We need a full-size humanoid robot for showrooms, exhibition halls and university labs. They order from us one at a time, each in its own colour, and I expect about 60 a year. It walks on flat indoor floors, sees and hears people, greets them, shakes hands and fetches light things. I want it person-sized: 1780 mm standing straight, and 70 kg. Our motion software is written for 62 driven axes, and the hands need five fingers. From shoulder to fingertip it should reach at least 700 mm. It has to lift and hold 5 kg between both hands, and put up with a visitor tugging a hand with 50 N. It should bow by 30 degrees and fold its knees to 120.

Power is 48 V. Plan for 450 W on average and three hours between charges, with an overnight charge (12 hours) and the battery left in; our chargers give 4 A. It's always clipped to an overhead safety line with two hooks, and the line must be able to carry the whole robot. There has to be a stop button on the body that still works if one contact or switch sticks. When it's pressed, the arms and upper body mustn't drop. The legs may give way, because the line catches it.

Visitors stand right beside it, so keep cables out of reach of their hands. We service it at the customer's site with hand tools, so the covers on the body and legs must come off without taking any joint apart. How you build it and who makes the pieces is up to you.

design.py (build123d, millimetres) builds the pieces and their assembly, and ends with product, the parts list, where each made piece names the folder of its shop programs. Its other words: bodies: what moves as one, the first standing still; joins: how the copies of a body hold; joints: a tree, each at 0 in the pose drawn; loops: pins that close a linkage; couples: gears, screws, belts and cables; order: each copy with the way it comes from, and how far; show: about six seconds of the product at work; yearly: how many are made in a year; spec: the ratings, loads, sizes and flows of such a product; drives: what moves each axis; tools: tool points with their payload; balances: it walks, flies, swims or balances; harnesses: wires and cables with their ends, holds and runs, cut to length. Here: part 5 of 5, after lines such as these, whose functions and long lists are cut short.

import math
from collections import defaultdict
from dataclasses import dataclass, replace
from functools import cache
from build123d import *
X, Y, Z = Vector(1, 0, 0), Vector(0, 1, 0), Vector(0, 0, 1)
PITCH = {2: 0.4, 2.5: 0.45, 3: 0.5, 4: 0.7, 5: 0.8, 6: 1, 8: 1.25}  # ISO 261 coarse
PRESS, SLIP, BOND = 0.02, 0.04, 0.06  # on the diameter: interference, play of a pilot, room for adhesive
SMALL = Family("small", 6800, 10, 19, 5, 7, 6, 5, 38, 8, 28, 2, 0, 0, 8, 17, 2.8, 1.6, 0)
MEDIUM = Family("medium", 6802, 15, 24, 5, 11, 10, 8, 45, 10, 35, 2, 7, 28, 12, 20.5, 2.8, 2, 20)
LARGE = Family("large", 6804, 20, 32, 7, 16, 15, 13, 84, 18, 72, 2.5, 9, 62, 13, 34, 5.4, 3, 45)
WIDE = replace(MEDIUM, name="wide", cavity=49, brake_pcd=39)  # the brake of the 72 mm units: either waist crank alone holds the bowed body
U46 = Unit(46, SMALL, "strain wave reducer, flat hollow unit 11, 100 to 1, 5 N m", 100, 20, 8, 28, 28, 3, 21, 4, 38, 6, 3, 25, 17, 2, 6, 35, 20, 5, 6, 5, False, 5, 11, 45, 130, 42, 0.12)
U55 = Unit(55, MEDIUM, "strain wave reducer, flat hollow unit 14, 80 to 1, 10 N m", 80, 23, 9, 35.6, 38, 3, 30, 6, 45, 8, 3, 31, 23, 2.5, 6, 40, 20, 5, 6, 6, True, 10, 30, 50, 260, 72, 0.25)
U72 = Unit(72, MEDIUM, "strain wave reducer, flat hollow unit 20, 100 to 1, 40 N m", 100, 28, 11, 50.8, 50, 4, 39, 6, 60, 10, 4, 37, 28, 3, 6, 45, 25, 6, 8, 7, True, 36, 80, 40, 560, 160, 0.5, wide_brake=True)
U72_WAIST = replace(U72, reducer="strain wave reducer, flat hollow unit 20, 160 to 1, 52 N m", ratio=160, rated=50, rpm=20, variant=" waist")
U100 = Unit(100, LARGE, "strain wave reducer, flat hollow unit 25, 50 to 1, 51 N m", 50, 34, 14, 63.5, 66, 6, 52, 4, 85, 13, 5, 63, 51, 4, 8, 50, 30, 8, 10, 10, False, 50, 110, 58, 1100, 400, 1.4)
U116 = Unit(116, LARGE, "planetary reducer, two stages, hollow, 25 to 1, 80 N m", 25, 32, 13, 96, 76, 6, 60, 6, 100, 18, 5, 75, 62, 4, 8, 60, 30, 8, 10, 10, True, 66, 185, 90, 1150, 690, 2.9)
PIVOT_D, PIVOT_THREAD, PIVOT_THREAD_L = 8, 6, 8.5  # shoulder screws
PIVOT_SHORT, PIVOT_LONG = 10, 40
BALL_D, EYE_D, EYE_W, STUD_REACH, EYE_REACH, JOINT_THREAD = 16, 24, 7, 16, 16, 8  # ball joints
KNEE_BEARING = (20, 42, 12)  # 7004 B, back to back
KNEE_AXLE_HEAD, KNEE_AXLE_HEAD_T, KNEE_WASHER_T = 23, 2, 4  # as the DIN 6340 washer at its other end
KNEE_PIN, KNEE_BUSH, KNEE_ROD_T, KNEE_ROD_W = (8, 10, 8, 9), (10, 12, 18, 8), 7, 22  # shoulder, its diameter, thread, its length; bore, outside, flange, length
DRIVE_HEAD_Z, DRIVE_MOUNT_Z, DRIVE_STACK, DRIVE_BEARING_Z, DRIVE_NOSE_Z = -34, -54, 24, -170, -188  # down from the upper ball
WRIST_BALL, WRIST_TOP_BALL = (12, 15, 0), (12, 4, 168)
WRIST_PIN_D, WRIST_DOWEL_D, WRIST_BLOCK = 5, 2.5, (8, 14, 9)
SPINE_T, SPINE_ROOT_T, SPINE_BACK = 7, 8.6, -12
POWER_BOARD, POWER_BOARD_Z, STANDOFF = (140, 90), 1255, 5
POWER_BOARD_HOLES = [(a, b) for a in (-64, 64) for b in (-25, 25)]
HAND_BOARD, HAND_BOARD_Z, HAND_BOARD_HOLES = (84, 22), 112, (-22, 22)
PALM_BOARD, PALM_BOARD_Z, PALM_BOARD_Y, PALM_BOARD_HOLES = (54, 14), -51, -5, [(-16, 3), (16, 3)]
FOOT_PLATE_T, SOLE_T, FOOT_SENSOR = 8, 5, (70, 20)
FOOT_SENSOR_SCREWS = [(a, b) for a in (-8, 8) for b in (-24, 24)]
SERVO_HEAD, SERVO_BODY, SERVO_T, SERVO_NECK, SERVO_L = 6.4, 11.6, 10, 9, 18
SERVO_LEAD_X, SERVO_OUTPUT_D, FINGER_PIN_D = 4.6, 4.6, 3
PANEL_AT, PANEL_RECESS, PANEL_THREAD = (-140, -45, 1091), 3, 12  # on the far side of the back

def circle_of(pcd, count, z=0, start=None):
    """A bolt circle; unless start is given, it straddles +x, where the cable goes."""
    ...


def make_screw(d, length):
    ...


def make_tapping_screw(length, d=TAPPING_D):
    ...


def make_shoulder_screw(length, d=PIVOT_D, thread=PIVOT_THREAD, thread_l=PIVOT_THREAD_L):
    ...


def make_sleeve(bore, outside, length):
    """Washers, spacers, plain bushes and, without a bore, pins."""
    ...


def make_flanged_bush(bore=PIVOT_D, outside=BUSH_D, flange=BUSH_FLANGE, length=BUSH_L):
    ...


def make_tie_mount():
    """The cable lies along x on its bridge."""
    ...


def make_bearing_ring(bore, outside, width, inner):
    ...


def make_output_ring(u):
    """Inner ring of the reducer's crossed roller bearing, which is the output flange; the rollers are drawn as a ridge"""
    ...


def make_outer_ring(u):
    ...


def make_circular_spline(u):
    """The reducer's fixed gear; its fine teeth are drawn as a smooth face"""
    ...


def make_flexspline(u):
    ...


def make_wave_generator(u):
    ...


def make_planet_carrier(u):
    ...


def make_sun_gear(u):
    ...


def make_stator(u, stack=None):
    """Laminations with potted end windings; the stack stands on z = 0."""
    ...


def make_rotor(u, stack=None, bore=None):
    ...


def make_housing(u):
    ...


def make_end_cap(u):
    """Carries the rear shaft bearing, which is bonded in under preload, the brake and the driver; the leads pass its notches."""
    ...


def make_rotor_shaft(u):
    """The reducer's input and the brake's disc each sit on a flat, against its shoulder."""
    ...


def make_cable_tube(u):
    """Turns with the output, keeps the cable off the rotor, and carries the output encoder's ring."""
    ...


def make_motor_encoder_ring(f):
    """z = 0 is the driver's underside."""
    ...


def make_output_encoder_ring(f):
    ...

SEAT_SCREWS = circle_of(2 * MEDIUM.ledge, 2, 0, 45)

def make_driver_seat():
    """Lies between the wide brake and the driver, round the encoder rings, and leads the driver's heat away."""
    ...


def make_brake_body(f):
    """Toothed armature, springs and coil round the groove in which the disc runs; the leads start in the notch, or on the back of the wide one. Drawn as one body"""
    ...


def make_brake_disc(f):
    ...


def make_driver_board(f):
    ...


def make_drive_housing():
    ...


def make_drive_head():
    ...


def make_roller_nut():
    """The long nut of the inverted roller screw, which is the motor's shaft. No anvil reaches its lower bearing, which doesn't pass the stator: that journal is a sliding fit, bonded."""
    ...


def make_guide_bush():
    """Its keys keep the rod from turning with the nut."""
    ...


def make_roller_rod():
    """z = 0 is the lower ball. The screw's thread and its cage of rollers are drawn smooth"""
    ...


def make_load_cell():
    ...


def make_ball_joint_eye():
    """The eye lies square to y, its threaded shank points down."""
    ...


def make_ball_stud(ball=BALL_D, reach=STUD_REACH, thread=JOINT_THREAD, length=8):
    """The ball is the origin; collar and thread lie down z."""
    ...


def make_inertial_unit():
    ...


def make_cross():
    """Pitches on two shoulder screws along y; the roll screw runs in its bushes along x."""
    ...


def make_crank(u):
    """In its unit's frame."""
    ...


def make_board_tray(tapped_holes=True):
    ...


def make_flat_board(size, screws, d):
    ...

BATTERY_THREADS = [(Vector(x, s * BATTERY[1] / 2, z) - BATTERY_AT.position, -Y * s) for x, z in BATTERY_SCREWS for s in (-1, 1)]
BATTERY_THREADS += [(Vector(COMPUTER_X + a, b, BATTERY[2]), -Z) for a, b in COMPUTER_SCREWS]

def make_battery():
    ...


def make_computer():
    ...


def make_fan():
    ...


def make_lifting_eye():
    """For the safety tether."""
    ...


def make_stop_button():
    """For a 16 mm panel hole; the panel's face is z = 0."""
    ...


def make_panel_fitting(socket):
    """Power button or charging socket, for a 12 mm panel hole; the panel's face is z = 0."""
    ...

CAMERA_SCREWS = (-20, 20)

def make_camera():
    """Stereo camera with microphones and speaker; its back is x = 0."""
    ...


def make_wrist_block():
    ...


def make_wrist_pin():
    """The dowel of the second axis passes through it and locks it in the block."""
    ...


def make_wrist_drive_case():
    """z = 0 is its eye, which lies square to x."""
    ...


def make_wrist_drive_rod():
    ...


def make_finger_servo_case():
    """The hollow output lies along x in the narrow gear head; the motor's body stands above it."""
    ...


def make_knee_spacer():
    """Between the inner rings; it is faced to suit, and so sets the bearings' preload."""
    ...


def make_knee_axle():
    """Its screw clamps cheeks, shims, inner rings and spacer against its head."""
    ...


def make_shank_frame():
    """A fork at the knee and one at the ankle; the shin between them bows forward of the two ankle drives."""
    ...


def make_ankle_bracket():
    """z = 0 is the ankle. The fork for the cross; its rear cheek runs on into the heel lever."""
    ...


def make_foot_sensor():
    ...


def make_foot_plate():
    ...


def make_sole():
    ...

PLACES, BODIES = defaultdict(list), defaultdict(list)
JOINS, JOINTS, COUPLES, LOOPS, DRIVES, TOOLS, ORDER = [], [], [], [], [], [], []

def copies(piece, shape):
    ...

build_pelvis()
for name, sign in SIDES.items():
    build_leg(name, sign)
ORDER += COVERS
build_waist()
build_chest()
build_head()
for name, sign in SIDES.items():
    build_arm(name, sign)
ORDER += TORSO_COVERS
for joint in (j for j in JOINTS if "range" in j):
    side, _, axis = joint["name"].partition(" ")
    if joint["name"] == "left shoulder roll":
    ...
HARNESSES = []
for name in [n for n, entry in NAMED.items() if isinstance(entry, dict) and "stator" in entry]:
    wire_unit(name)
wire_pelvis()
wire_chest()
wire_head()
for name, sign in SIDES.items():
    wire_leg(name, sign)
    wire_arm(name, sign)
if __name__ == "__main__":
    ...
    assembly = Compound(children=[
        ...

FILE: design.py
        *copies("Shank frame", make_shank_frame()),  # Shank frame
        *copies("Ankle bracket", make_ankle_bracket()),  # Ankle bracket
        *copies("Foot plate", make_foot_plate()),  # Foot plate
        *copies("Waist crank", make_crank(U72)),  # Waist crank
        *copies("Knee crank", make_crank(U116)),  # Knee crank
        *copies("Board tray", make_board_tray()),  # Board tray
        *copies("Cross", make_cross()),  # Cross
        *copies("Knee axle", make_knee_axle()),  # Knee axle
        *copies("Wrist pin", make_wrist_pin()),  # Wrist pin
        *copies("Wrist block", make_wrist_block()),  # Wrist block
        *copies("Ankle drive housing", make_drive_housing()),  # Ankle drive housing
        *copies("Ankle drive head", make_drive_head()),  # Ankle drive head
        *copies("Housing 46", make_housing(U46)),  # Housing 46
        *copies("End cap 46", make_end_cap(U46)),  # End cap 46
        *copies("Rotor shaft 46", make_rotor_shaft(U46)),  # Rotor shaft 46
        *copies("Cable tube 46", make_cable_tube(U46)),  # Cable tube 46
        *copies("Crossed roller bearing outer ring 46", make_outer_ring(U46)),  # Crossed roller bearing outer ring 46
        *copies("Crossed roller bearing inner ring 46", make_output_ring(U46)),  # Crossed roller bearing inner ring 46
        *copies("Circular spline 46", make_circular_spline(U46)),  # Circular spline 46
        *copies("Flexspline 46", make_flexspline(U46)),  # Flexspline 46
        *copies("Wave generator 46", make_wave_generator(U46)),  # Wave generator 46
        *copies("Stator 46", make_stator(U46)),  # Stator 46
        *copies("Rotor 46", make_rotor(U46)),  # Rotor 46
        *copies("Housing 55", make_housing(U55)),  # Housing 55
        *copies("End cap 55", make_end_cap(U55)),  # End cap 55
        *copies("Rotor shaft 55", make_rotor_shaft(U55)),  # Rotor shaft 55
        *copies("Cable tube 55", make_cable_tube(U55)),  # Cable tube 55
        *copies("Crossed roller bearing outer ring 55", make_outer_ring(U55)),  # Crossed roller bearing outer ring 55
        *copies("Crossed roller bearing inner ring 55", make_output_ring(U55)),  # Crossed roller bearing inner ring 55
        *copies("Circular spline 55", make_circular_spline(U55)),  # Circular spline 55
        *copies("Flexspline 55", make_flexspline(U55)),  # Flexspline 55
        *copies("Wave generator 55", make_wave_generator(U55)),  # Wave generator 55
        *copies("Stator 55", make_stator(U55)),  # Stator 55
        *copies("Rotor 55", make_rotor(U55)),  # Rotor 55
        *copies("Housing 72", make_housing(U72)),  # Housing 72
        *copies("End cap 72", make_end_cap(U72)),  # End cap 72
        *copies("Rotor shaft 72", make_rotor_shaft(U72)),  # Rotor shaft 72
        *copies("Cable tube 72", make_cable_tube(U72)),  # Cable tube 72
        *copies("Crossed roller bearing outer ring 72 waist", make_outer_ring(U72_WAIST)),  # Crossed roller bearing outer ring 72 waist
        *copies("Crossed roller bearing inner ring 72 waist", make_output_ring(U72_WAIST)),  # Crossed roller bearing inner ring 72 waist
        *copies("Circular spline 72 waist", make_circular_spline(U72_WAIST)),  # Circular spline 72 waist
        *copies("Flexspline 72 waist", make_flexspline(U72_WAIST)),  # Flexspline 72 waist
        *copies("Wave generator 72 waist", make_wave_generator(U72_WAIST)),  # Wave generator 72 waist
        *copies("Crossed roller bearing outer ring 72", make_outer_ring(U72)),  # Crossed roller bearing outer ring 72
        *copies("Crossed roller bearing inner ring 72", make_output_ring(U72)),  # Crossed roller bearing inner ring 72
        *copies("Circular spline 72", make_circular_spline(U72)),  # Circular spline 72
        *copies("Flexspline 72", make_flexspline(U72)),  # Flexspline 72
        *copies("Wave generator 72", make_wave_generator(U72)),  # Wave generator 72
        *copies("Stator 72", make_stator(U72)),  # Stator 72
        *copies("Rotor 72", make_rotor(U72)),  # Rotor 72
        *copies("Housing 100", make_housing(U100)),  # Housing 100
        *copies("End cap 100", make_end_cap(U100)),  # End cap 100
        *copies("Rotor shaft 100", make_rotor_shaft(U100)),  # Rotor shaft 100
        *copies("Cable tube 100", make_cable_tube(U100)),  # Cable tube 100
        *copies("Crossed roller bearing outer ring 100", make_outer_ring(U100)),  # Crossed roller bearing outer ring 100
        *copies("Crossed roller bearing inner ring 100", make_output_ring(U100)),  # Crossed roller bearing inner ring 100
        *copies("Circular spline 100", make_circular_spline(U100)),  # Circular spline 100
        *copies("Flexspline 100", make_flexspline(U100)),  # Flexspline 100
        *copies("Wave generator 100", make_wave_generator(U100)),  # Wave generator 100
        *copies("Stator 100", make_stator(U100)),  # Stator 100
        *copies("Rotor 100", make_rotor(U100)),  # Rotor 100
        *copies("Housing 116", make_housing(U116)),  # Housing 116
        *copies("End cap 116", make_end_cap(U116)),  # End cap 116
        *copies("Rotor shaft 116", make_rotor_shaft(U116)),  # Rotor shaft 116
        *copies("Cable tube 116", make_cable_tube(U116)),  # Cable tube 116
        *copies("Crossed roller bearing outer ring 116", make_outer_ring(U116)),  # Crossed roller bearing outer ring 116
        *copies("Crossed roller bearing inner ring 116", make_output_ring(U116)),  # Crossed roller bearing inner ring 116
        *copies("Ring gear 116", make_circular_spline(U116)),  # Ring gear 116
        *copies("Planet carrier 116", make_planet_carrier(U116)),  # Planet carrier 116
        *copies("Sun gear 116", make_sun_gear(U116)),  # Sun gear 116
        *copies("Stator 116", make_stator(U116)),  # Stator 116
        *copies("Rotor 116", make_rotor(U116)),  # Rotor 116
        *copies("Driver board small", make_driver_board(SMALL)),  # Driver board small
        *copies("Motor encoder ring small", make_motor_encoder_ring(SMALL)),  # Motor encoder ring small
        *copies("Output encoder ring small", make_output_encoder_ring(SMALL)),  # Output encoder ring small
        *copies("Bearing 6800 outer ring", make_bearing_ring(SMALL.shaft, SMALL.bearing_d, SMALL.bearing_w, False)),  # Bearing 6800 outer ring
        *copies("Bearing 6800 inner ring", make_bearing_ring(SMALL.shaft, SMALL.bearing_d, SMALL.bearing_w, True)),  # Bearing 6800 inner ring
        *copies("Driver board medium", make_driver_board(MEDIUM)),  # Driver board medium
        *copies("Motor encoder ring medium", make_motor_encoder_ring(MEDIUM)),  # Motor encoder ring medium
        *copies("Output encoder ring medium", make_output_encoder_ring(MEDIUM)),  # Output encoder ring medium
        *copies("Bearing 6802 outer ring", make_bearing_ring(MEDIUM.shaft, MEDIUM.bearing_d, MEDIUM.bearing_w, False)),  # Bearing 6802 outer ring
        *copies("Bearing 6802 inner ring", make_bearing_ring(MEDIUM.shaft, MEDIUM.bearing_d, MEDIUM.bearing_w, True)),  # Bearing 6802 inner ring
        *copies("Brake body medium", make_brake_body(MEDIUM)),  # Brake body medium
        *copies("Brake disc medium", make_brake_disc(MEDIUM)),  # Brake disc medium
        *copies("Brake body wide", make_brake_body(WIDE)),  # Brake body wide
        *copies("Brake disc wide", make_brake_disc(WIDE)),  # Brake disc wide
        *copies("Driver seat", make_driver_seat()),  # Driver seat
        *copies("Driver board large", make_driver_board(LARGE)),  # Driver board large
        *copies("Motor encoder ring large", make_motor_encoder_ring(LARGE)),  # Motor encoder ring large
        *copies("Output encoder ring large", make_output_encoder_ring(LARGE)),  # Output encoder ring large
        *copies("Bearing 6804 outer ring", make_bearing_ring(LARGE.shaft, LARGE.bearing_d, LARGE.bearing_w, False)),  # Bearing 6804 outer ring
        *copies("Bearing 6804 inner ring", make_bearing_ring(LARGE.shaft, LARGE.bearing_d, LARGE.bearing_w, True)),  # Bearing 6804 inner ring
        *copies("Brake body large", make_brake_body(LARGE)),  # Brake body large
        *copies("Brake disc large", make_brake_disc(LARGE)),  # Brake disc large
        *copies("Bearing 7004 outer ring", make_bearing_ring(*KNEE_BEARING, False)),  # Bearing 7004 outer ring
        *copies("Bearing 7004 inner ring", make_bearing_ring(*KNEE_BEARING, True)),  # Bearing 7004 inner ring
        *copies("Bearing 71804 outer ring", make_bearing_ring(LARGE.shaft, LARGE.bearing_d, LARGE.bearing_w, False)),  # Bearing 71804 outer ring
        *copies("Bearing 71804 inner ring", make_bearing_ring(LARGE.shaft, LARGE.bearing_d, LARGE.bearing_w, True)),  # Bearing 71804 inner ring
        *copies("Bearing 71802 outer ring", make_bearing_ring(MEDIUM.shaft, MEDIUM.bearing_d, MEDIUM.bearing_w, False)),  # Bearing 71802 outer ring
        *copies("Bearing 71802 inner ring", make_bearing_ring(MEDIUM.shaft, MEDIUM.bearing_d, MEDIUM.bearing_w, True)),  # Bearing 71802 inner ring
        *copies("Ankle stator", make_stator(U55, DRIVE_STACK)),  # Ankle stator
        *copies("Ankle rotor", make_rotor(U55, DRIVE_STACK, 22)),  # Ankle rotor
        *copies("Roller screw nut", make_roller_nut()),  # Roller screw nut
        *copies("Roller screw rod", make_roller_rod()),  # Roller screw rod
        *copies("Load cell", make_load_cell()),  # Load cell
        *copies("Ball joint eye", make_ball_joint_eye()),  # Ball joint eye
        *copies("Ball joint stud", make_ball_stud()),  # Ball joint stud
        *copies("Guide bush", make_guide_bush()),  # Guide bush
        *copies("Flanged bush", make_flanged_bush()),  # Flanged bush
        *copies("Thrust washer", make_sleeve(JOINT_THREAD + 0.2, 18, 1)),  # Thrust washer
        *copies("Knee bush", make_flanged_bush(*KNEE_BUSH)),  # Knee bush
        *copies("Shoulder screw 10x8", make_shoulder_screw(*KNEE_PIN)),  # Shoulder screw 10x8
        *copies("Knee washer", make_sleeve(8.4, KNEE_AXLE_HEAD, KNEE_WASHER_T)),  # Knee washer
        *copies("Knee spacer", make_knee_spacer()),  # Knee spacer
        *copies("Knee shim", make_sleeve(KNEE_BEARING[0] + 0.1, 26, 1)),  # Knee shim
        *copies("Shoulder screw 8x10", make_shoulder_screw(PIVOT_SHORT)),  # Shoulder screw 8x10
        *copies("Shoulder screw 8x40", make_shoulder_screw(PIVOT_LONG)),  # Shoulder screw 8x40
        *copies("Wrist drive case", make_wrist_drive_case()),  # Wrist drive case
        *copies("Wrist drive rod", make_wrist_drive_rod()),  # Wrist drive rod
        *copies("Wrist drive ball stud", make_ball_stud(6, WRIST_BALL[0] - SPINE_T / 2, 3, 3.4)),  # Wrist drive ball stud
        *copies("Wrist dowel", make_sleeve(0, WRIST_DOWEL_D, 22)),  # Wrist dowel
        *copies("Finger servo case", make_finger_servo_case()),  # Finger servo case
        *copies("Finger servo output", make_sleeve(FINGER_PIN_D, SERVO_OUTPUT_D, SERVO_HEAD + 0.3)),  # Finger servo output
        *copies("Finger pin", make_sleeve(0, FINGER_PIN_D + 2 * PRESS, 11)),  # Finger pin
        *copies("Battery", make_battery()),  # Battery
        *copies("Computer", make_computer()),  # Computer
        *copies("Fan", make_fan()),  # Fan
        *copies("Camera", make_camera()),  # Camera
        *copies("Inertial unit", make_inertial_unit()),  # Inertial unit
        *copies("Foot force sensor", make_foot_sensor()),  # Foot force sensor
        *copies("Lifting eye", make_lifting_eye()),  # Lifting eye
        *copies("Emergency stop button", make_stop_button()),  # Emergency stop button
        *copies("Stop button nut", make_sleeve(16, 21, 3)),  # Stop button nut
        *copies("Power button", make_panel_fitting(False)),  # Power button
        *copies("Charging socket", make_panel_fitting(True)),  # Charging socket
        *copies("Panel nut", make_sleeve(PANEL_THREAD, 15, 3)),  # Panel nut
        *copies("Cable tie mount", make_tie_mount()),  # Cable tie mount
        *copies("Board spacer", make_sleeve(3.2, 6, STANDOFF)),  # Board spacer
        *copies("Power board", make_flat_board(POWER_BOARD, POWER_BOARD_HOLES, 3.2)),  # Power board
        *copies("Hand controller board", make_flat_board(HAND_BOARD, [(x, 0) for x in HAND_BOARD_HOLES], 2.2)),  # Hand controller board

        *copies("Palm board", make_flat_board(PALM_BOARD, PALM_BOARD_HOLES, 2.4)),  # Palm board
        *copies("Shell screw", make_tapping_screw(9.5)),  # Shell screw
        *copies("Shell screw medium", make_tapping_screw(13)),  # Shell screw medium
        *copies("Shell screw 19", make_tapping_screw(19)),  # Shell screw 19
        *copies("Shell screw long", make_tapping_screw(38)),  # Shell screw long
        *copies("Palm board screw", make_tapping_screw(6.5, 2.2)),  # Palm board screw
        *copies("Sole", make_sole()),  # Sole
        *copies("Screw M4x30", make_screw(4, 30)),  # Screw M4x30
        *copies("Screw M2.5x6", make_screw(2.5, 6)),  # Screw M2.5x6
        *copies("Screw M4x60", make_screw(4, 60)),  # Screw M4x60
        *copies("Screw M4x25", make_screw(4, 25)),  # Screw M4x25
        *copies("Screw M4x50", make_screw(4, 50)),  # Screw M4x50
        *copies("Screw M5x20", make_screw(5, 20)),  # Screw M5x20
        *copies("Screw M3x8", make_screw(3, 8)),  # Screw M3x8
        *copies("Screw M6x14", make_screw(6, 14)),  # Screw M6x14
        *copies("Screw M8x16", make_screw(8, 16)),  # Screw M8x16
        *copies("Screw M4x16", make_screw(4, 16)),  # Screw M4x16
        *copies("Screw M5x12", make_screw(5, 12)),  # Screw M5x12
        *copies("Screw M2x6", make_screw(2, 6)),  # Screw M2x6
        *copies("Screw M2x10", make_screw(2, 10)),  # Screw M2x10
        *copies("Screw M2.5x30", make_screw(2.5, 30)),  # Screw M2.5x30
        *copies("Screw M3x25", make_screw(3, 25)),  # Screw M3x25
        *copies("Screw M3x45", make_screw(3, 45)),  # Screw M3x45
        *copies("Screw M4x10", make_screw(4, 10)),  # Screw M4x10
        *copies("Screw M2x20", make_screw(2, 20)),  # Screw M2x20
        *copies("Screw M2x35", make_screw(2, 35)),  # Screw M2x35
        *copies("Screw M3x12", make_screw(3, 12)),  # Screw M3x12
        *copies("Screw M3x10", make_screw(3, 10)),  # Screw M3x10
        *copies("Screw M3x14", make_screw(3, 14)),  # Screw M3x14
        *copies("Screw M2.5x20", make_screw(2.5, 20)),  # Screw M2.5x20
        *copies("Screw M2.5x40", make_screw(2.5, 40)),  # Screw M2.5x40
    ])


def thread(d, start, way, length, male=False, pitch=None):
    return {"male": male, "d": d, "pitch": pitch or PITCH[d], "from": Vector(start), "to": Vector(start) + way * length}


def reducer_and_motor(u):
    """The parts of a unit's bought reducer and motor, each with its share of the catalogue's grams."""
    reducer = lambda share, material, finish: {"bought": f"{u.reducer}, with sealed crossed roller output bearing", "material": material, "finish": finish, "grams": round(share * u.reducer_g)}
    motor = lambda share, material, finish: {"bought": f"frameless torque motor {u.stator_d} x {u.stack}, bore {u.rotor_bore}, {u.motor_nm} N m, 48 V", "material": material, "finish": finish, "grams": round(share * u.motor_g)}
    outer, inner, fixed, slow, fast = (0.25, 0.25, 0.26, 0.231, 0.009) if u.planetary else (0.27, 0.25, 0.35, 0.03, 0.1)
    return {u.rings[0]: reducer(outer, "bearing steel", "blackened steel"),
            u.rings[1]: {**reducer(inner, "bearing steel", "ground steel"), "threads": [thread(u.out_screw, p, Z, u.race_l - 0.5) for p in circle_of(u.out_pcd, u.out_count)]},
            u.gears[0]: {**reducer(fixed, "alloy steel", "blackened steel"), "threads": [thread(u.tie_screw, p, -Z, 10) for p in circle_of(u.tie_pcd, u.tie_count, u.reducer_l)]},
            u.gears[1]: reducer(slow, "alloy steel", "bright steel"),
            u.gears[2]: reducer(fast, "bearing steel", "bright steel"),
            f"Stator {u.od}": motor(0.72, "laminated silicon steel and copper", "copper"),
            f"Rotor {u.od}": motor(0.28, "steel ring with neodymium magnets", "nickel")}


def grip(side, angle):
    return {f"{side} {finger} {k}": angle for finger in ("index", "middle", "ring", "little") for k in (1, 2, 3)}


GREET = {"right elbow": 14, "right shoulder pitch": 4, "right wrist deviation": -8, "neck pitch": 10, "waist pitch": 6, **grip("right", 10)}
WAVE = {"right shoulder pitch": -12, "right shoulder roll": 20, "right arm twist": -35, "right elbow": 95, "right forearm twist": 70, "right wrist flexion": -20, "neck yaw": 35, "neck roll": 8, "waist yaw": 18, "waist roll": 4,
        "left shoulder roll": 22, "left elbow": 35, "left arm twist": -40, "left forearm twist": 40, **grip("right", -24)}
STRIDE = {"right hip pitch": -32, "right hip roll": 4, "right hip yaw": -8, "right knee": 42, "right ankle pitch": 8, "right ankle roll": 4, "right shoulder pitch": 70, "right shoulder roll": 10, "right arm twist": -30, "right elbow": 30,
          "left shoulder pitch": -35, "left shoulder roll": 8, "left arm twist": -40, "left elbow": 60, "waist yaw": -10, **grip("left", 30)}
NEXT_STRIDE = {"left hip pitch": -36, "left hip roll": 4, "left hip yaw": -8, "left knee": 44, "left ankle pitch": 8, "left ankle roll": 4, "left shoulder pitch": 20, "left shoulder roll": 12, "left arm twist": -40, "left elbow": 25,
               "right shoulder pitch": 25, "right elbow": 55, "waist yaw": 10}
REST = dict.fromkeys({**GREET, **WAVE, **STRIDE, **NEXT_STRIDE}, 0)
SHOW = [{"move": {**REST, **pose}, "seconds": seconds} for pose, seconds in ((GREET, 0.6), (REST, 0.5), (WAVE, 1.4), (STRIDE, 1.3), (NEXT_STRIDE, 1.2), (REST, 1))]

product = {
    "name": "Full-size humanoid robot",
    "yearly": 60,
    "pieces": {
        "Skull left half": {"folder": "skull_left_half", "material": "PA12", "finish": "#8e979f paint", "inside": "#17181a paint"},
        "Skull right half": {"folder": "skull_right_half", "material": "PA12", "finish": "#8e979f paint", "inside": "#17181a paint"},
        "Chest shell": {"folder": "chest_shell", "material": "PA12", "finish": "#8e979f paint"},
        "Back shell": {"folder": "back_shell", "material": "PA12", "finish": "#8e979f paint"},
        "Shoulder cap front": {"folder": "shoulder_cap_front", "material": "PA12", "finish": "#8e979f paint"},
        "Shoulder cap rear": {"folder": "shoulder_cap_rear", "material": "PA12", "finish": "#8e979f paint"},
        "Upper arm shell left half": {"folder": "upper_arm_shell_left_half", "material": "PA12", "finish": "#8e979f paint"},
        "Upper arm shell right half": {"folder": "upper_arm_shell_right_half", "material": "PA12", "finish": "#8e979f paint"},
        "Elbow fork left half": {"folder": "elbow_fork_left_half", "material": "PA12", "finish": "#8e979f paint"},
        "Elbow fork right half": {"folder": "elbow_fork_right_half", "material": "PA12", "finish": "#8e979f paint"},
        "Forearm shell outer": {"folder": "forearm_shell_outer", "material": "PA12", "finish": "#8e979f paint"},
        "Forearm shell inner": {"folder": "forearm_shell_inner", "material": "PA12", "finish": "#8e979f paint"},
        "Hip shell": {"folder": "hip_shell", "material": "PA12", "finish": "#8e979f paint"},
        "Thigh shell outer left": {"folder": "thigh_shell_outer_left", "material": "PA12", "finish": "#8e979f paint"},
        "Thigh shell inner left": {"folder": "thigh_shell_inner_left", "material": "PA12", "finish": "#8e979f paint"},
        "Thigh panel left": {"folder": "thigh_panel_left", "material": "PA12", "finish": "#8e979f paint"},
        "Thigh shell outer right": {"folder": "thigh_shell_outer_right", "material": "PA12", "finish": "#8e979f paint"},
        "Thigh shell inner right": {"folder": "thigh_shell_inner_right", "material": "PA12", "finish": "#8e979f paint"},
        "Thigh panel right": {"folder": "thigh_panel_right", "material": "PA12", "finish": "#8e979f paint"},
        "Shank shell left half": {"folder": "shank_shell_left_half", "material": "PA12", "finish": "#8e979f paint"},
        "Shank shell right half": {"folder": "shank_shell_right_half", "material": "PA12", "finish": "#8e979f paint"},
        "Upper visor": {"folder": "upper_visor", "material": "resin", "finish": "glossy black plastic"},
        "Lower visor": {"folder": "lower_visor", "material": "resin", "finish": "glossy black plastic"},
        "Neck collar": {"folder": "neck_collar", "material": "PA12", "finish": "#17181a paint"},
        "Neck cover left half": {"folder": "neck_cover_left_half", "material": "PA12", "finish": "#17181a paint"},
        "Neck cover right half": {"folder": "neck_cover_right_half", "material": "PA12", "finish": "#17181a paint"},
        "Arm hole liner left": {"folder": "arm_hole_liner_left", "material": "PA12", "finish": "#17181a paint"},
        "Arm hole liner right": {"folder": "arm_hole_liner_right", "material": "PA12", "finish": "#17181a paint"},
        "Waist cover front": {"folder": "waist_cover_front", "material": "PA12", "finish": "#17181a paint"},
        "Waist cover rear": {"folder": "waist_cover_rear", "material": "PA12", "finish": "#17181a paint"},
        "Pelvis cover front": {"folder": "pelvis_cover_front", "material": "PA12", "finish": "#17181a paint"},
        "Pelvis cover rear": {"folder": "pelvis_cover_rear", "material": "PA12", "finish": "#17181a paint"},
        "Shoulder barrel": {"folder": "shoulder_barrel", "material": "PA12", "finish": "#17181a paint"},
        "Cuff half": {"folder": "cuff_half", "material": "PA12", "finish": "#17181a paint"},
        "Palm left": {"folder": "palm_left", "material": "PA12", "finish": "#17181a paint"},
        "Hand back left": {"folder": "hand_back_left", "material": "PA12", "finish": "#17181a paint"},
        "Palm right": {"folder": "palm_right", "material": "PA12", "finish": "#17181a paint"},
        "Hand back right": {"folder": "hand_back_right", "material": "PA12", "finish": "#17181a paint"},
        "Finger base segment": {"folder": "finger_base_segment", "material": "PA12", "finish": "#17181a paint"},
        "Finger middle segment": {"folder": "finger_middle_segment", "material": "PA12", "finish": "#17181a paint"},
        "Finger tip": {"folder": "finger_tip", "material": "PA12", "finish": "#17181a paint"},
        "Foot cover": {"folder": "foot_cover", "material": "PA12", "finish": "#17181a paint"},
        "Knee cable clamp": {"folder": "knee_cable_clamp", "material": "PA12", "finish": "#17181a paint"},
        "Joint cap": {"folder": "joint_cap", "material": "aluminium 6061-T6", "finish": "dark grey anodised aluminium"},
        "Pelvis plate": {"folder": "pelvis_plate", "material": "aluminium 7075-T6", "finish": "black anodised aluminium"},
        "Pelvis deck": {"folder": "pelvis_deck", "material": "aluminium 7075-T6", "finish": "black anodised aluminium"},
        "Waist base": {"folder": "waist_base", "material": "aluminium 7075-T6", "finish": "black anodised aluminium"},
        "Waist yoke": {"folder": "waist_yoke", "material": "aluminium 7075-T6", "finish": "black anodised aluminium"},
        "Spine plate": {"folder": "spine_plate", "material": "aluminium 7075-T6", "finish": "black anodised aluminium"},
        "Waist rod": {"folder": "waist_rod", "material": "aluminium 7075-T6", "finish": "black anodised aluminium"},
        "Chest floor": {"folder": "chest_floor", "material": "aluminium 6061-T6", "finish": "black anodised aluminium"},
        "Chest side": {"folder": "chest_side", "material": "aluminium 6061-T6", "finish": "black anodised aluminium"},
        "Chest top": {"folder": "chest_top", "material": "aluminium 6061-T6", "finish": "black anodised aluminium"},
        "Neck post": {"folder": "neck_post", "material": "aluminium 6061-T6", "finish": "black anodised aluminium"},
        "Neck bracket": {"folder": "neck_bracket", "material": "aluminium 6061-T6", "finish": "black anodised aluminium"},
        "Head frame": {"folder": "head_frame", "material": "aluminium 6061-T6", "finish": "black anodised aluminium"},
        "Shoulder yoke": {"folder": "shoulder_yoke", "material": "aluminium 7075-T6", "finish": "black anodised aluminium"},
        "Shoulder bracket": {"folder": "shoulder_bracket", "material": "aluminium 7075-T6", "finish": "black anodised aluminium"},
        "Upper arm frame": {"folder": "upper_arm_frame", "material": "aluminium 7075-T6", "finish": "black anodised aluminium"},
        "Elbow bracket": {"folder": "elbow_bracket", "material": "aluminium 7075-T6", "finish": "black anodised aluminium"},
        "Forearm frame": {"folder": "forearm_frame", "material": "aluminium 7075-T6", "finish": "black anodised aluminium"},
        "Palm frame": {"folder": "palm_frame", "material": "aluminium 7075-T6", "finish": "black anodised aluminium"},
        "Hip yoke": {"folder": "hip_yoke", "material": "aluminium 7075-T6", "finish": "black anodised aluminium"},
        "Hip bracket": {"folder": "hip_bracket", "material": "aluminium 7075-T6", "finish": "black anodised aluminium"},
        "Thigh frame": {"folder": "thigh_frame", "material": "aluminium 7075-T6", "finish": "black anodised aluminium"},
        "Knee block": {"folder": "knee_block", "material": "aluminium 7075-T6", "finish": "black anodised aluminium"},
        "Knee strap": {"folder": "knee_strap", "material": "aluminium 7075-T6", "finish": "black anodised aluminium"},
        "Knee rod": {"folder": "knee_rod", "material": "aluminium 7075-T6", "finish": "black anodised aluminium"},
        "Shank frame": {"folder": "shank_frame", "material": "aluminium 7075-T6", "finish": "black anodised aluminium"},
        "Ankle bracket": {"folder": "ankle_bracket", "material": "aluminium 7075-T6", "finish": "black anodised aluminium"},
        "Foot plate": {"folder": "foot_plate", "material": "aluminium 7075-T6", "finish": "black anodised aluminium"},
        "Waist crank": {"folder": "waist_crank", "material": "aluminium 7075-T6", "finish": "black anodised aluminium"},
        "Knee crank": {"folder": "knee_crank", "material": "aluminium 7075-T6", "finish": "black anodised aluminium"},
        "Board tray": {"folder": "board_tray", "material": "aluminium 5052-H32", "finish": "aluminium"},
        "Cross": {"folder": "cross", "material": "alloy steel 42CrMo4", "finish": "blackened steel"},
        "Knee axle": {"folder": "knee_axle", "material": "alloy steel 42CrMo4", "finish": "blackened steel"},
        "Wrist pin": {"folder": "wrist_pin", "material": "stainless steel 303", "finish": "stainless steel"},
        "Wrist block": {"folder": "wrist_block", "material": "phosphor bronze", "finish": "bronze"},
        "Ankle drive housing": {"folder": "ankle_drive_housing", "material": "aluminium 7075-T6", "finish": "black anodised aluminium"},
        "Ankle drive head": {"folder": "ankle_drive_head", "material": "aluminium 7075-T6", "finish": "black anodised aluminium"},
        "Housing 46": {"folder": "housing_46", "material": "aluminium 7075-T6", "finish": "black anodised aluminium"},
        "End cap 46": {"folder": "end_cap_46", "material": "aluminium 7075-T6", "finish": "black anodised aluminium"},
        "Rotor shaft 46": {"folder": "rotor_shaft_46", "material": "aluminium 7075-T6", "finish": "aluminium"},
        "Cable tube 46": {"folder": "cable_tube_46", "material": "aluminium 6061-T6", "finish": "aluminium"},
        "Housing 55": {"folder": "housing_55", "material": "aluminium 7075-T6", "finish": "black anodised aluminium"},
        "End cap 55": {"folder": "end_cap_55", "material": "aluminium 7075-T6", "finish": "black anodised aluminium"},
        "Rotor shaft 55": {"folder": "rotor_shaft_55", "material": "aluminium 7075-T6", "finish": "aluminium"},
        "Cable tube 55": {"folder": "cable_tube_55", "material": "aluminium 6061-T6", "finish": "aluminium"},
        "Housing 72": {"folder": "housing_72", "material": "aluminium 7075-T6", "finish": "black anodised aluminium"},
        "End cap 72": {"folder": "end_cap_72", "material": "aluminium 7075-T6", "finish": "black anodised aluminium"},
        "Rotor shaft 72": {"folder": "rotor_shaft_72", "material": "aluminium 7075-T6", "finish": "aluminium"},
        "Cable tube 72": {"folder": "cable_tube_72", "material": "aluminium 6061-T6", "finish": "aluminium"},
        "Housing 100": {"folder": "housing_100", "material": "aluminium 7075-T6", "finish": "black anodised aluminium"},
        "End cap 100": {"folder": "end_cap_100", "material": "aluminium 7075-T6", "finish": "black anodised aluminium"},
        "Rotor shaft 100": {"folder": "rotor_shaft_100", "material": "aluminium 7075-T6", "finish": "aluminium"},
        "Cable tube 100": {"folder": "cable_tube_100", "material": "aluminium 6061-T6", "finish": "aluminium"},
        "Housing 116": {"folder": "housing_116", "material": "aluminium 7075-T6", "finish": "black anodised aluminium"},
        "End cap 116": {"folder": "end_cap_116", "material": "aluminium 7075-T6", "finish": "black anodised aluminium"},
        "Rotor shaft 116": {"folder": "rotor_shaft_116", "material": "aluminium 7075-T6", "finish": "aluminium"},
        "Cable tube 116": {"folder": "cable_tube_116", "material": "aluminium 6061-T6", "finish": "aluminium"},
        "Driver board small": {"folder": "driver_board_small", "material": "FR4", "finish": "green"},
        "Motor encoder ring small": {"bought": "magnetic encoder ring 22, bore 10", "material": "steel", "finish": "dark grey", "grams": 3},
        "Output encoder ring small": {"bought": "magnetic encoder ring 15, bore 6, absolute", "material": "bonded neodymium", "finish": "dark grey", "grams": 2},
        "Bearing 6800 outer ring": {"bought": "BEARING 6800"},
        "Bearing 6800 inner ring": {"bought": "BEARING 6800"},
        "Driver board medium": {"folder": "driver_board_medium", "material": "FR4", "finish": "green"},
        "Motor encoder ring medium": {"bought": "magnetic encoder ring 27, bore 15", "material": "steel", "finish": "dark grey", "grams": 5},
        "Output encoder ring medium": {"bought": "magnetic encoder ring 20, bore 10, absolute", "material": "bonded neodymium", "finish": "dark grey", "grams": 2},
        "Bearing 6802 outer ring": {"bought": "BEARING 6802"},
        "Bearing 6802 inner ring": {"bought": "BEARING 6802"},
        "Brake body medium": {"bought": "spring-applied tooth brake 0.35 N m, 48 V, bore 15, 34 x 7", "material": "mild steel S235", "finish": "zinc steel", "grams": 30},
        "Brake disc medium": {"bought": "spring-applied tooth brake 0.35 N m, 48 V, bore 15, 34 x 7", "material": "steel", "finish": "blackened steel", "grams": 4},
        "Brake body wide": {"bought": "spring-applied tooth brake 0.9 N m, 48 V, bore 15, 48 x 7", "material": "mild steel S235", "finish": "zinc steel", "grams": 72, "threads": [thread(WIDE.board_screw, p, Z, WIDE.brake_l) for p in SEAT_SCREWS]},
        "Brake disc wide": {"bought": "spring-applied tooth brake 0.9 N m, 48 V, bore 15, 48 x 7", "material": "steel", "finish": "blackened steel", "grams": 11},
        "Driver seat": {"folder": "driver_seat", "material": "aluminium 6061-T6", "finish": "black anodised aluminium"},
        "Driver board large": {"folder": "driver_board_large", "material": "FR4", "finish": "green"},
        "Motor encoder ring large": {"bought": "magnetic encoder ring 32, bore 20", "material": "steel", "finish": "dark grey", "grams": 7},
        "Output encoder ring large": {"bought": "magnetic encoder ring 25, bore 15, absolute", "material": "bonded neodymium", "finish": "dark grey", "grams": 2},
        "Bearing 6804 outer ring": {"bought": "BEARING 6804"},
        "Bearing 6804 inner ring": {"bought": "BEARING 6804"},
        "Brake body large": {"bought": "spring-applied tooth brake 3 N m, 48 V, bore 20, 71 x 9", "material": "mild steel S235", "finish": "zinc steel", "grams": 215},
        "Brake disc large": {"bought": "spring-applied tooth brake 3 N m, 48 V, bore 20, 71 x 9", "material": "steel", "finish": "blackened steel", "grams": 30},
        "Bearing 7004 outer ring": {"bought": "angular contact ball bearing 7004, 20 x 42 x 12, 40 degrees, sealed", "material": "bearing steel", "finish": "ground steel", "grams": 45},
        "Bearing 7004 inner ring": {"bought": "angular contact ball bearing 7004, 20 x 42 x 12, 40 degrees, sealed", "material": "bearing steel", "finish": "ground steel", "grams": 19},
        "Bearing 71804 outer ring": {"bought": "angular contact ball bearing 71804, 20 x 32 x 7, 25 degrees", "material": "bearing steel", "finish": "ground steel", "grams": 13},
        "Bearing 71804 inner ring": {"bought": "angular contact ball bearing 71804, 20 x 32 x 7, 25 degrees", "material": "bearing steel", "finish": "ground steel", "grams": 5},
        "Bearing 71802 outer ring": {"bought": "angular contact ball bearing 71802, 15 x 24 x 5, 25 degrees", "material": "bearing steel", "finish": "ground steel", "grams": 5},
        "Bearing 71802 inner ring": {"bought": "angular contact ball bearing 71802, 15 x 24 x 5, 25 degrees", "material": "bearing steel", "finish": "ground steel", "grams": 2},
        "Ankle stator": {"bought": "frameless torque motor 45 x 24, bore 22, 0.65 N m, 48 V", "material": "laminated silicon steel and copper", "finish": "copper", "grams": 150},
        "Ankle rotor": {"bought": "frameless torque motor 45 x 24, bore 22, 0.65 N m, 48 V", "material": "steel ring with neodymium magnets", "finish": "nickel", "grams": 58},
        "Roller screw nut": {"bought": "inverted planetary roller screw 12 x 3 lead, rod with two keyways, stroke 80, 8 kN", "material": "bearing steel", "finish": "ground steel", "grams": 175},
        "Roller screw rod": {"bought": "inverted planetary roller screw 12 x 3 lead, rod with two keyways, stroke 80, 8 kN", "material": "bearing steel", "finish": "chrome", "grams": 160, "threads": [thread(JOINT_THREAD, (0, 0, EYE_REACH), Z, 13)]},
        "Load cell": {"bought": "in-line load cell 2 kN, M8, with CAN amplifier, 48 V 0.3 W", "material": "stainless steel", "finish": "stainless steel", "grams": 38, "threads": [thread(JOINT_THREAD, (0, 0, -EYE_REACH), -Z, 13), thread(JOINT_THREAD, (0, 0, DRIVE_HEAD_Z), -Z, 9, True)]},
        "Ball joint eye": {"bought": "rod end M8 with ball stud M8, 35 degrees of tilt, 10 kN", "material": "alloy steel", "finish": "blackened steel", "grams": 22, "threads": [thread(JOINT_THREAD, (0, 0, -EYE_REACH), -Z, 10, True)]},
        "Ball joint stud": {"bought": "rod end M8 with ball stud M8, 35 degrees of tilt, 10 kN", "material": "bearing steel", "finish": "chrome", "grams": 24, "threads": [thread(JOINT_THREAD, (0, 0, -STUD_REACH), -Z, 8, True)]},
        "Guide bush": {"bought": "sliding spline bush 12 x 14 x 15, two keys", "material": "bronze", "finish": "bronze", "grams": 6},
        "Flanged bush": {"bought": "flanged bush 8 x 10 x 9, PTFE lined", "material": "bronze", "finish": "bronze", "grams": 3},
        "Thrust washer": {"bought": "thrust washer 8 x 18 x 1, hardened", "material": "bearing steel", "finish": "steel", "grams": 1.6},
        "Knee bush": {"bought": "flanged bush 10 x 12 x 8, PTFE lined", "material": "bronze", "finish": "bronze", "grams": 3},
        "Shoulder screw 10x8": {"bought": "shoulder screw 10 x 8, M8, class 12.9, low head", "material": "alloy steel", "finish": "blackened steel", "grams": 15, "threads": [thread(KNEE_PIN[2], (0, 0, -KNEE_PIN[0]), -Z, KNEE_PIN[3], True)]},
        "Knee washer": {"bought": "heavy washer 8.4 x 23 x 4, DIN 6340", "material": "alloy steel", "finish": "blackened steel", "grams": 11},
        "Knee spacer": {"folder": "knee_spacer", "material": "alloy steel 42CrMo4", "finish": "blackened steel"},
        "Knee shim": {"bought": "shim ring 20 x 26 x 1", "material": "steel", "finish": "steel", "grams": 2},
        "Shoulder screw 8x10": {"bought": "shoulder screw 8 x 10, M6, class 12.9, low head", "material": "alloy steel", "finish": "blackened steel", "grams": 10, "threads": [thread(PIVOT_THREAD, (0, 0, -PIVOT_SHORT), -Z, PIVOT_THREAD_L, True)]},
        "Shoulder screw 8x40": {"bought": "shoulder screw 8 x 40, M6, class 12.9, low head", "material": "alloy steel", "finish": "blackened steel", "grams": 22, "threads": [thread(PIVOT_THREAD, (0, 0, -PIVOT_LONG), -Z, PIVOT_THREAD_L, True)]},
        "Wrist drive case": {"bought": "linear servo actuator 15 mm, self-locking roller screw, encoder, ball ends, 12 V, 330 N, stroke 40", "material": "aluminium", "finish": "black anodised aluminium", "grams": 75},
        "Wrist drive rod": {"bought": "linear servo actuator 15 mm, self-locking roller screw, encoder, ball ends, 12 V, 330 N, stroke 40", "material": "stainless steel", "finish": "chrome", "grams": 10},
        "Wrist drive ball stud": {"bought": "linear servo actuator 15 mm, self-locking roller screw, encoder, ball ends, 12 V, 330 N, stroke 40", "material": "stainless steel", "finish": "chrome", "grams": 1.5, "threads": [thread(3, (0, 0, SPINE_T / 2 - WRIST_BALL[0]), -Z, 3.4, True)]},
        "Wrist dowel": {"bought": "dowel pin 2.5 x 22, hardened", "material": "steel", "finish": "ground steel", "grams": 1},
        "Finger servo case": {"bought": "micro servo actuator 10 mm, coreless motor, self-locking worm gear, encoder, serial bus, 12 V, 0.5 N m", "material": "aluminium", "finish": "black anodised aluminium", "grams": 8},
        "Finger servo output": {"bought": "micro servo actuator 10 mm, coreless motor, self-locking worm gear, encoder, serial bus, 12 V, 0.5 N m", "material": "steel", "finish": "blackened steel", "grams": 0.5},
        "Finger pin": {"bought": "knurled pin 3 x 11", "material": "steel", "finish": "blackened steel", "grams": 0.6},
        "Battery": {"bought": "lithium-ion battery pack 48 V 31 Ah, 1500 Wh, with protection board, fuse, thermistor, charge port and switch input", "material": "lithium cells in an aluminium case", "finish": "dark grey paint", "grams": 10000, "threads": [thread(4, at, way, 12) for at, way in BATTERY_THREADS]},
        "Computer": {"bought": "embedded AI computer with heat sink, radio and CAN, 48 V 60 W", "material": "aluminium", "finish": "black anodised aluminium", "grams": 850},
        "Fan": {"bought": "fan 40 x 10, 12 V 1 W", "material": "PBT", "finish": "black plastic", "grams": 16},
        "Camera": {"bought": "stereo camera module with processor, microphones and speaker, CAN with terminator, 48 V 5 W", "material": "aluminium", "finish": "black anodised aluminium", "grams": 35, "threads": [thread(3, (0, y, 0), X, 7) for y in CAMERA_SCREWS]},
        "Inertial unit": {"bought": "inertial measuring unit, CAN, 48 V 1 W", "material": "aluminium", "finish": "orange paint", "grams": 18},
        "Foot force sensor": {"bought": "six-axis force sensor 70 x 20, 2 kN, CAN with terminator, 48 V 1 W", "material": "aluminium", "finish": "aluminium", "grams": 190, "threads": [t for a, b in FOOT_SENSOR_SCREWS for t in (thread(5, (a, b, FOOT_SENSOR[1]), -Z, 14), thread(5, (b, a, 0), Z, 12))]},
        "Lifting eye": {"bought": "eye bolt M8 with long collar, 140 kg", "material": "forged steel", "finish": "blackened steel", "grams": 55, "threads": [thread(8, (0, 0, 0), -Z, 13, True)]},
        "Emergency stop button": {"bought": "emergency stop button 16 mm, two break contacts, 60 V 1 A", "material": "PA6", "finish": "#c0182e plastic", "grams": 20, "threads": [thread(16, (0, 0, 0), -Z, 12, True, 1)]},
        "Stop button nut": {"bought": "ring nut M16 x 1", "material": "PA6", "finish": "black plastic", "grams": 1, "threads": [thread(16, (0, 0, 0), Z, 3, False, 1)]},
        "Power button": {"bought": "flush push button 12 mm, momentary, 36 V 0.2 A", "material": "aluminium", "finish": "black anodised aluminium", "grams": 5, "threads": [thread(PANEL_THREAD, (0, 0, 0), -Z, 10, True, 0.75)]},
        "Charging socket": {"bought": "charging socket 5.5 x 2.5, panel M12, 60 V 5 A", "material": "aluminium", "finish": "black anodised aluminium", "grams": 5, "threads": [thread(PANEL_THREAD, (0, 0, 0), -Z, 10, True, 0.75)]},
        "Panel nut": {"bought": "ring nut M12 x 0.75", "material": "brass", "finish": "nickel", "grams": 1.5, "threads": [thread(PANEL_THREAD, (0, 0, 0), Z, 3, False, 0.75)]},
        "Cable tie mount": {"bought": "self-adhesive cable tie mount 11 x 8", "material": "PA6", "finish": "black plastic", "grams": 0.2},
        "Board spacer": {"bought": "spacer sleeve 3.2 x 6 x 5", "material": "PA6", "finish": "white plastic", "grams": 0.2},
        "Power board": {"folder": "power_board", "material": "FR4", "finish": "green"},
        "Hand controller board": {"folder": "hand_controller_board", "material": "FR4", "finish": "green"},
        "Palm board": {"folder": "palm_board", "material": "FR4", "finish": "green"},
        "Shell screw": {"bought": "TAPPING 2.9x9.5", "finish": "blackened steel"},
        "Shell screw medium": {"bought": "TAPPING 2.9x13", "finish": "blackened steel"},
        "Shell screw 19": {"bought": "TAPPING 2.9x19", "finish": "blackened steel"},
        "Shell screw long": {"bought": "TAPPING 2.9x38", "finish": "blackened steel"},
        "Palm board screw": {"bought": "TAPPING 2.2x6.5"},
        "Sole": {"folder": "sole", "material": "rubber", "finish": "black rubber"},
        **{name: piece for u in (U46, U55, U72, U72_WAIST, U100, U116) for name, piece in reducer_and_motor(u).items()},
        **{name: {"bought": name.replace("Screw", "ISO4762"), "finish": "blackened steel"} for name in PLACES if name.startswith("Screw M")},
    },
    "bodies": BODIES,
    "joins": JOINS,
    "joints": JOINTS,
    "loops": LOOPS,
    "couples": COUPLES,
    "drives": DRIVES,
    "tools": TOOLS,
    "balances": True,
    "harnesses": HARNESSES,
    "order": ORDER,
    "show": SHOW,
    "spec": {"grams": 70000, "volts": 48, "watts": 450, "run_hours": 3},
}
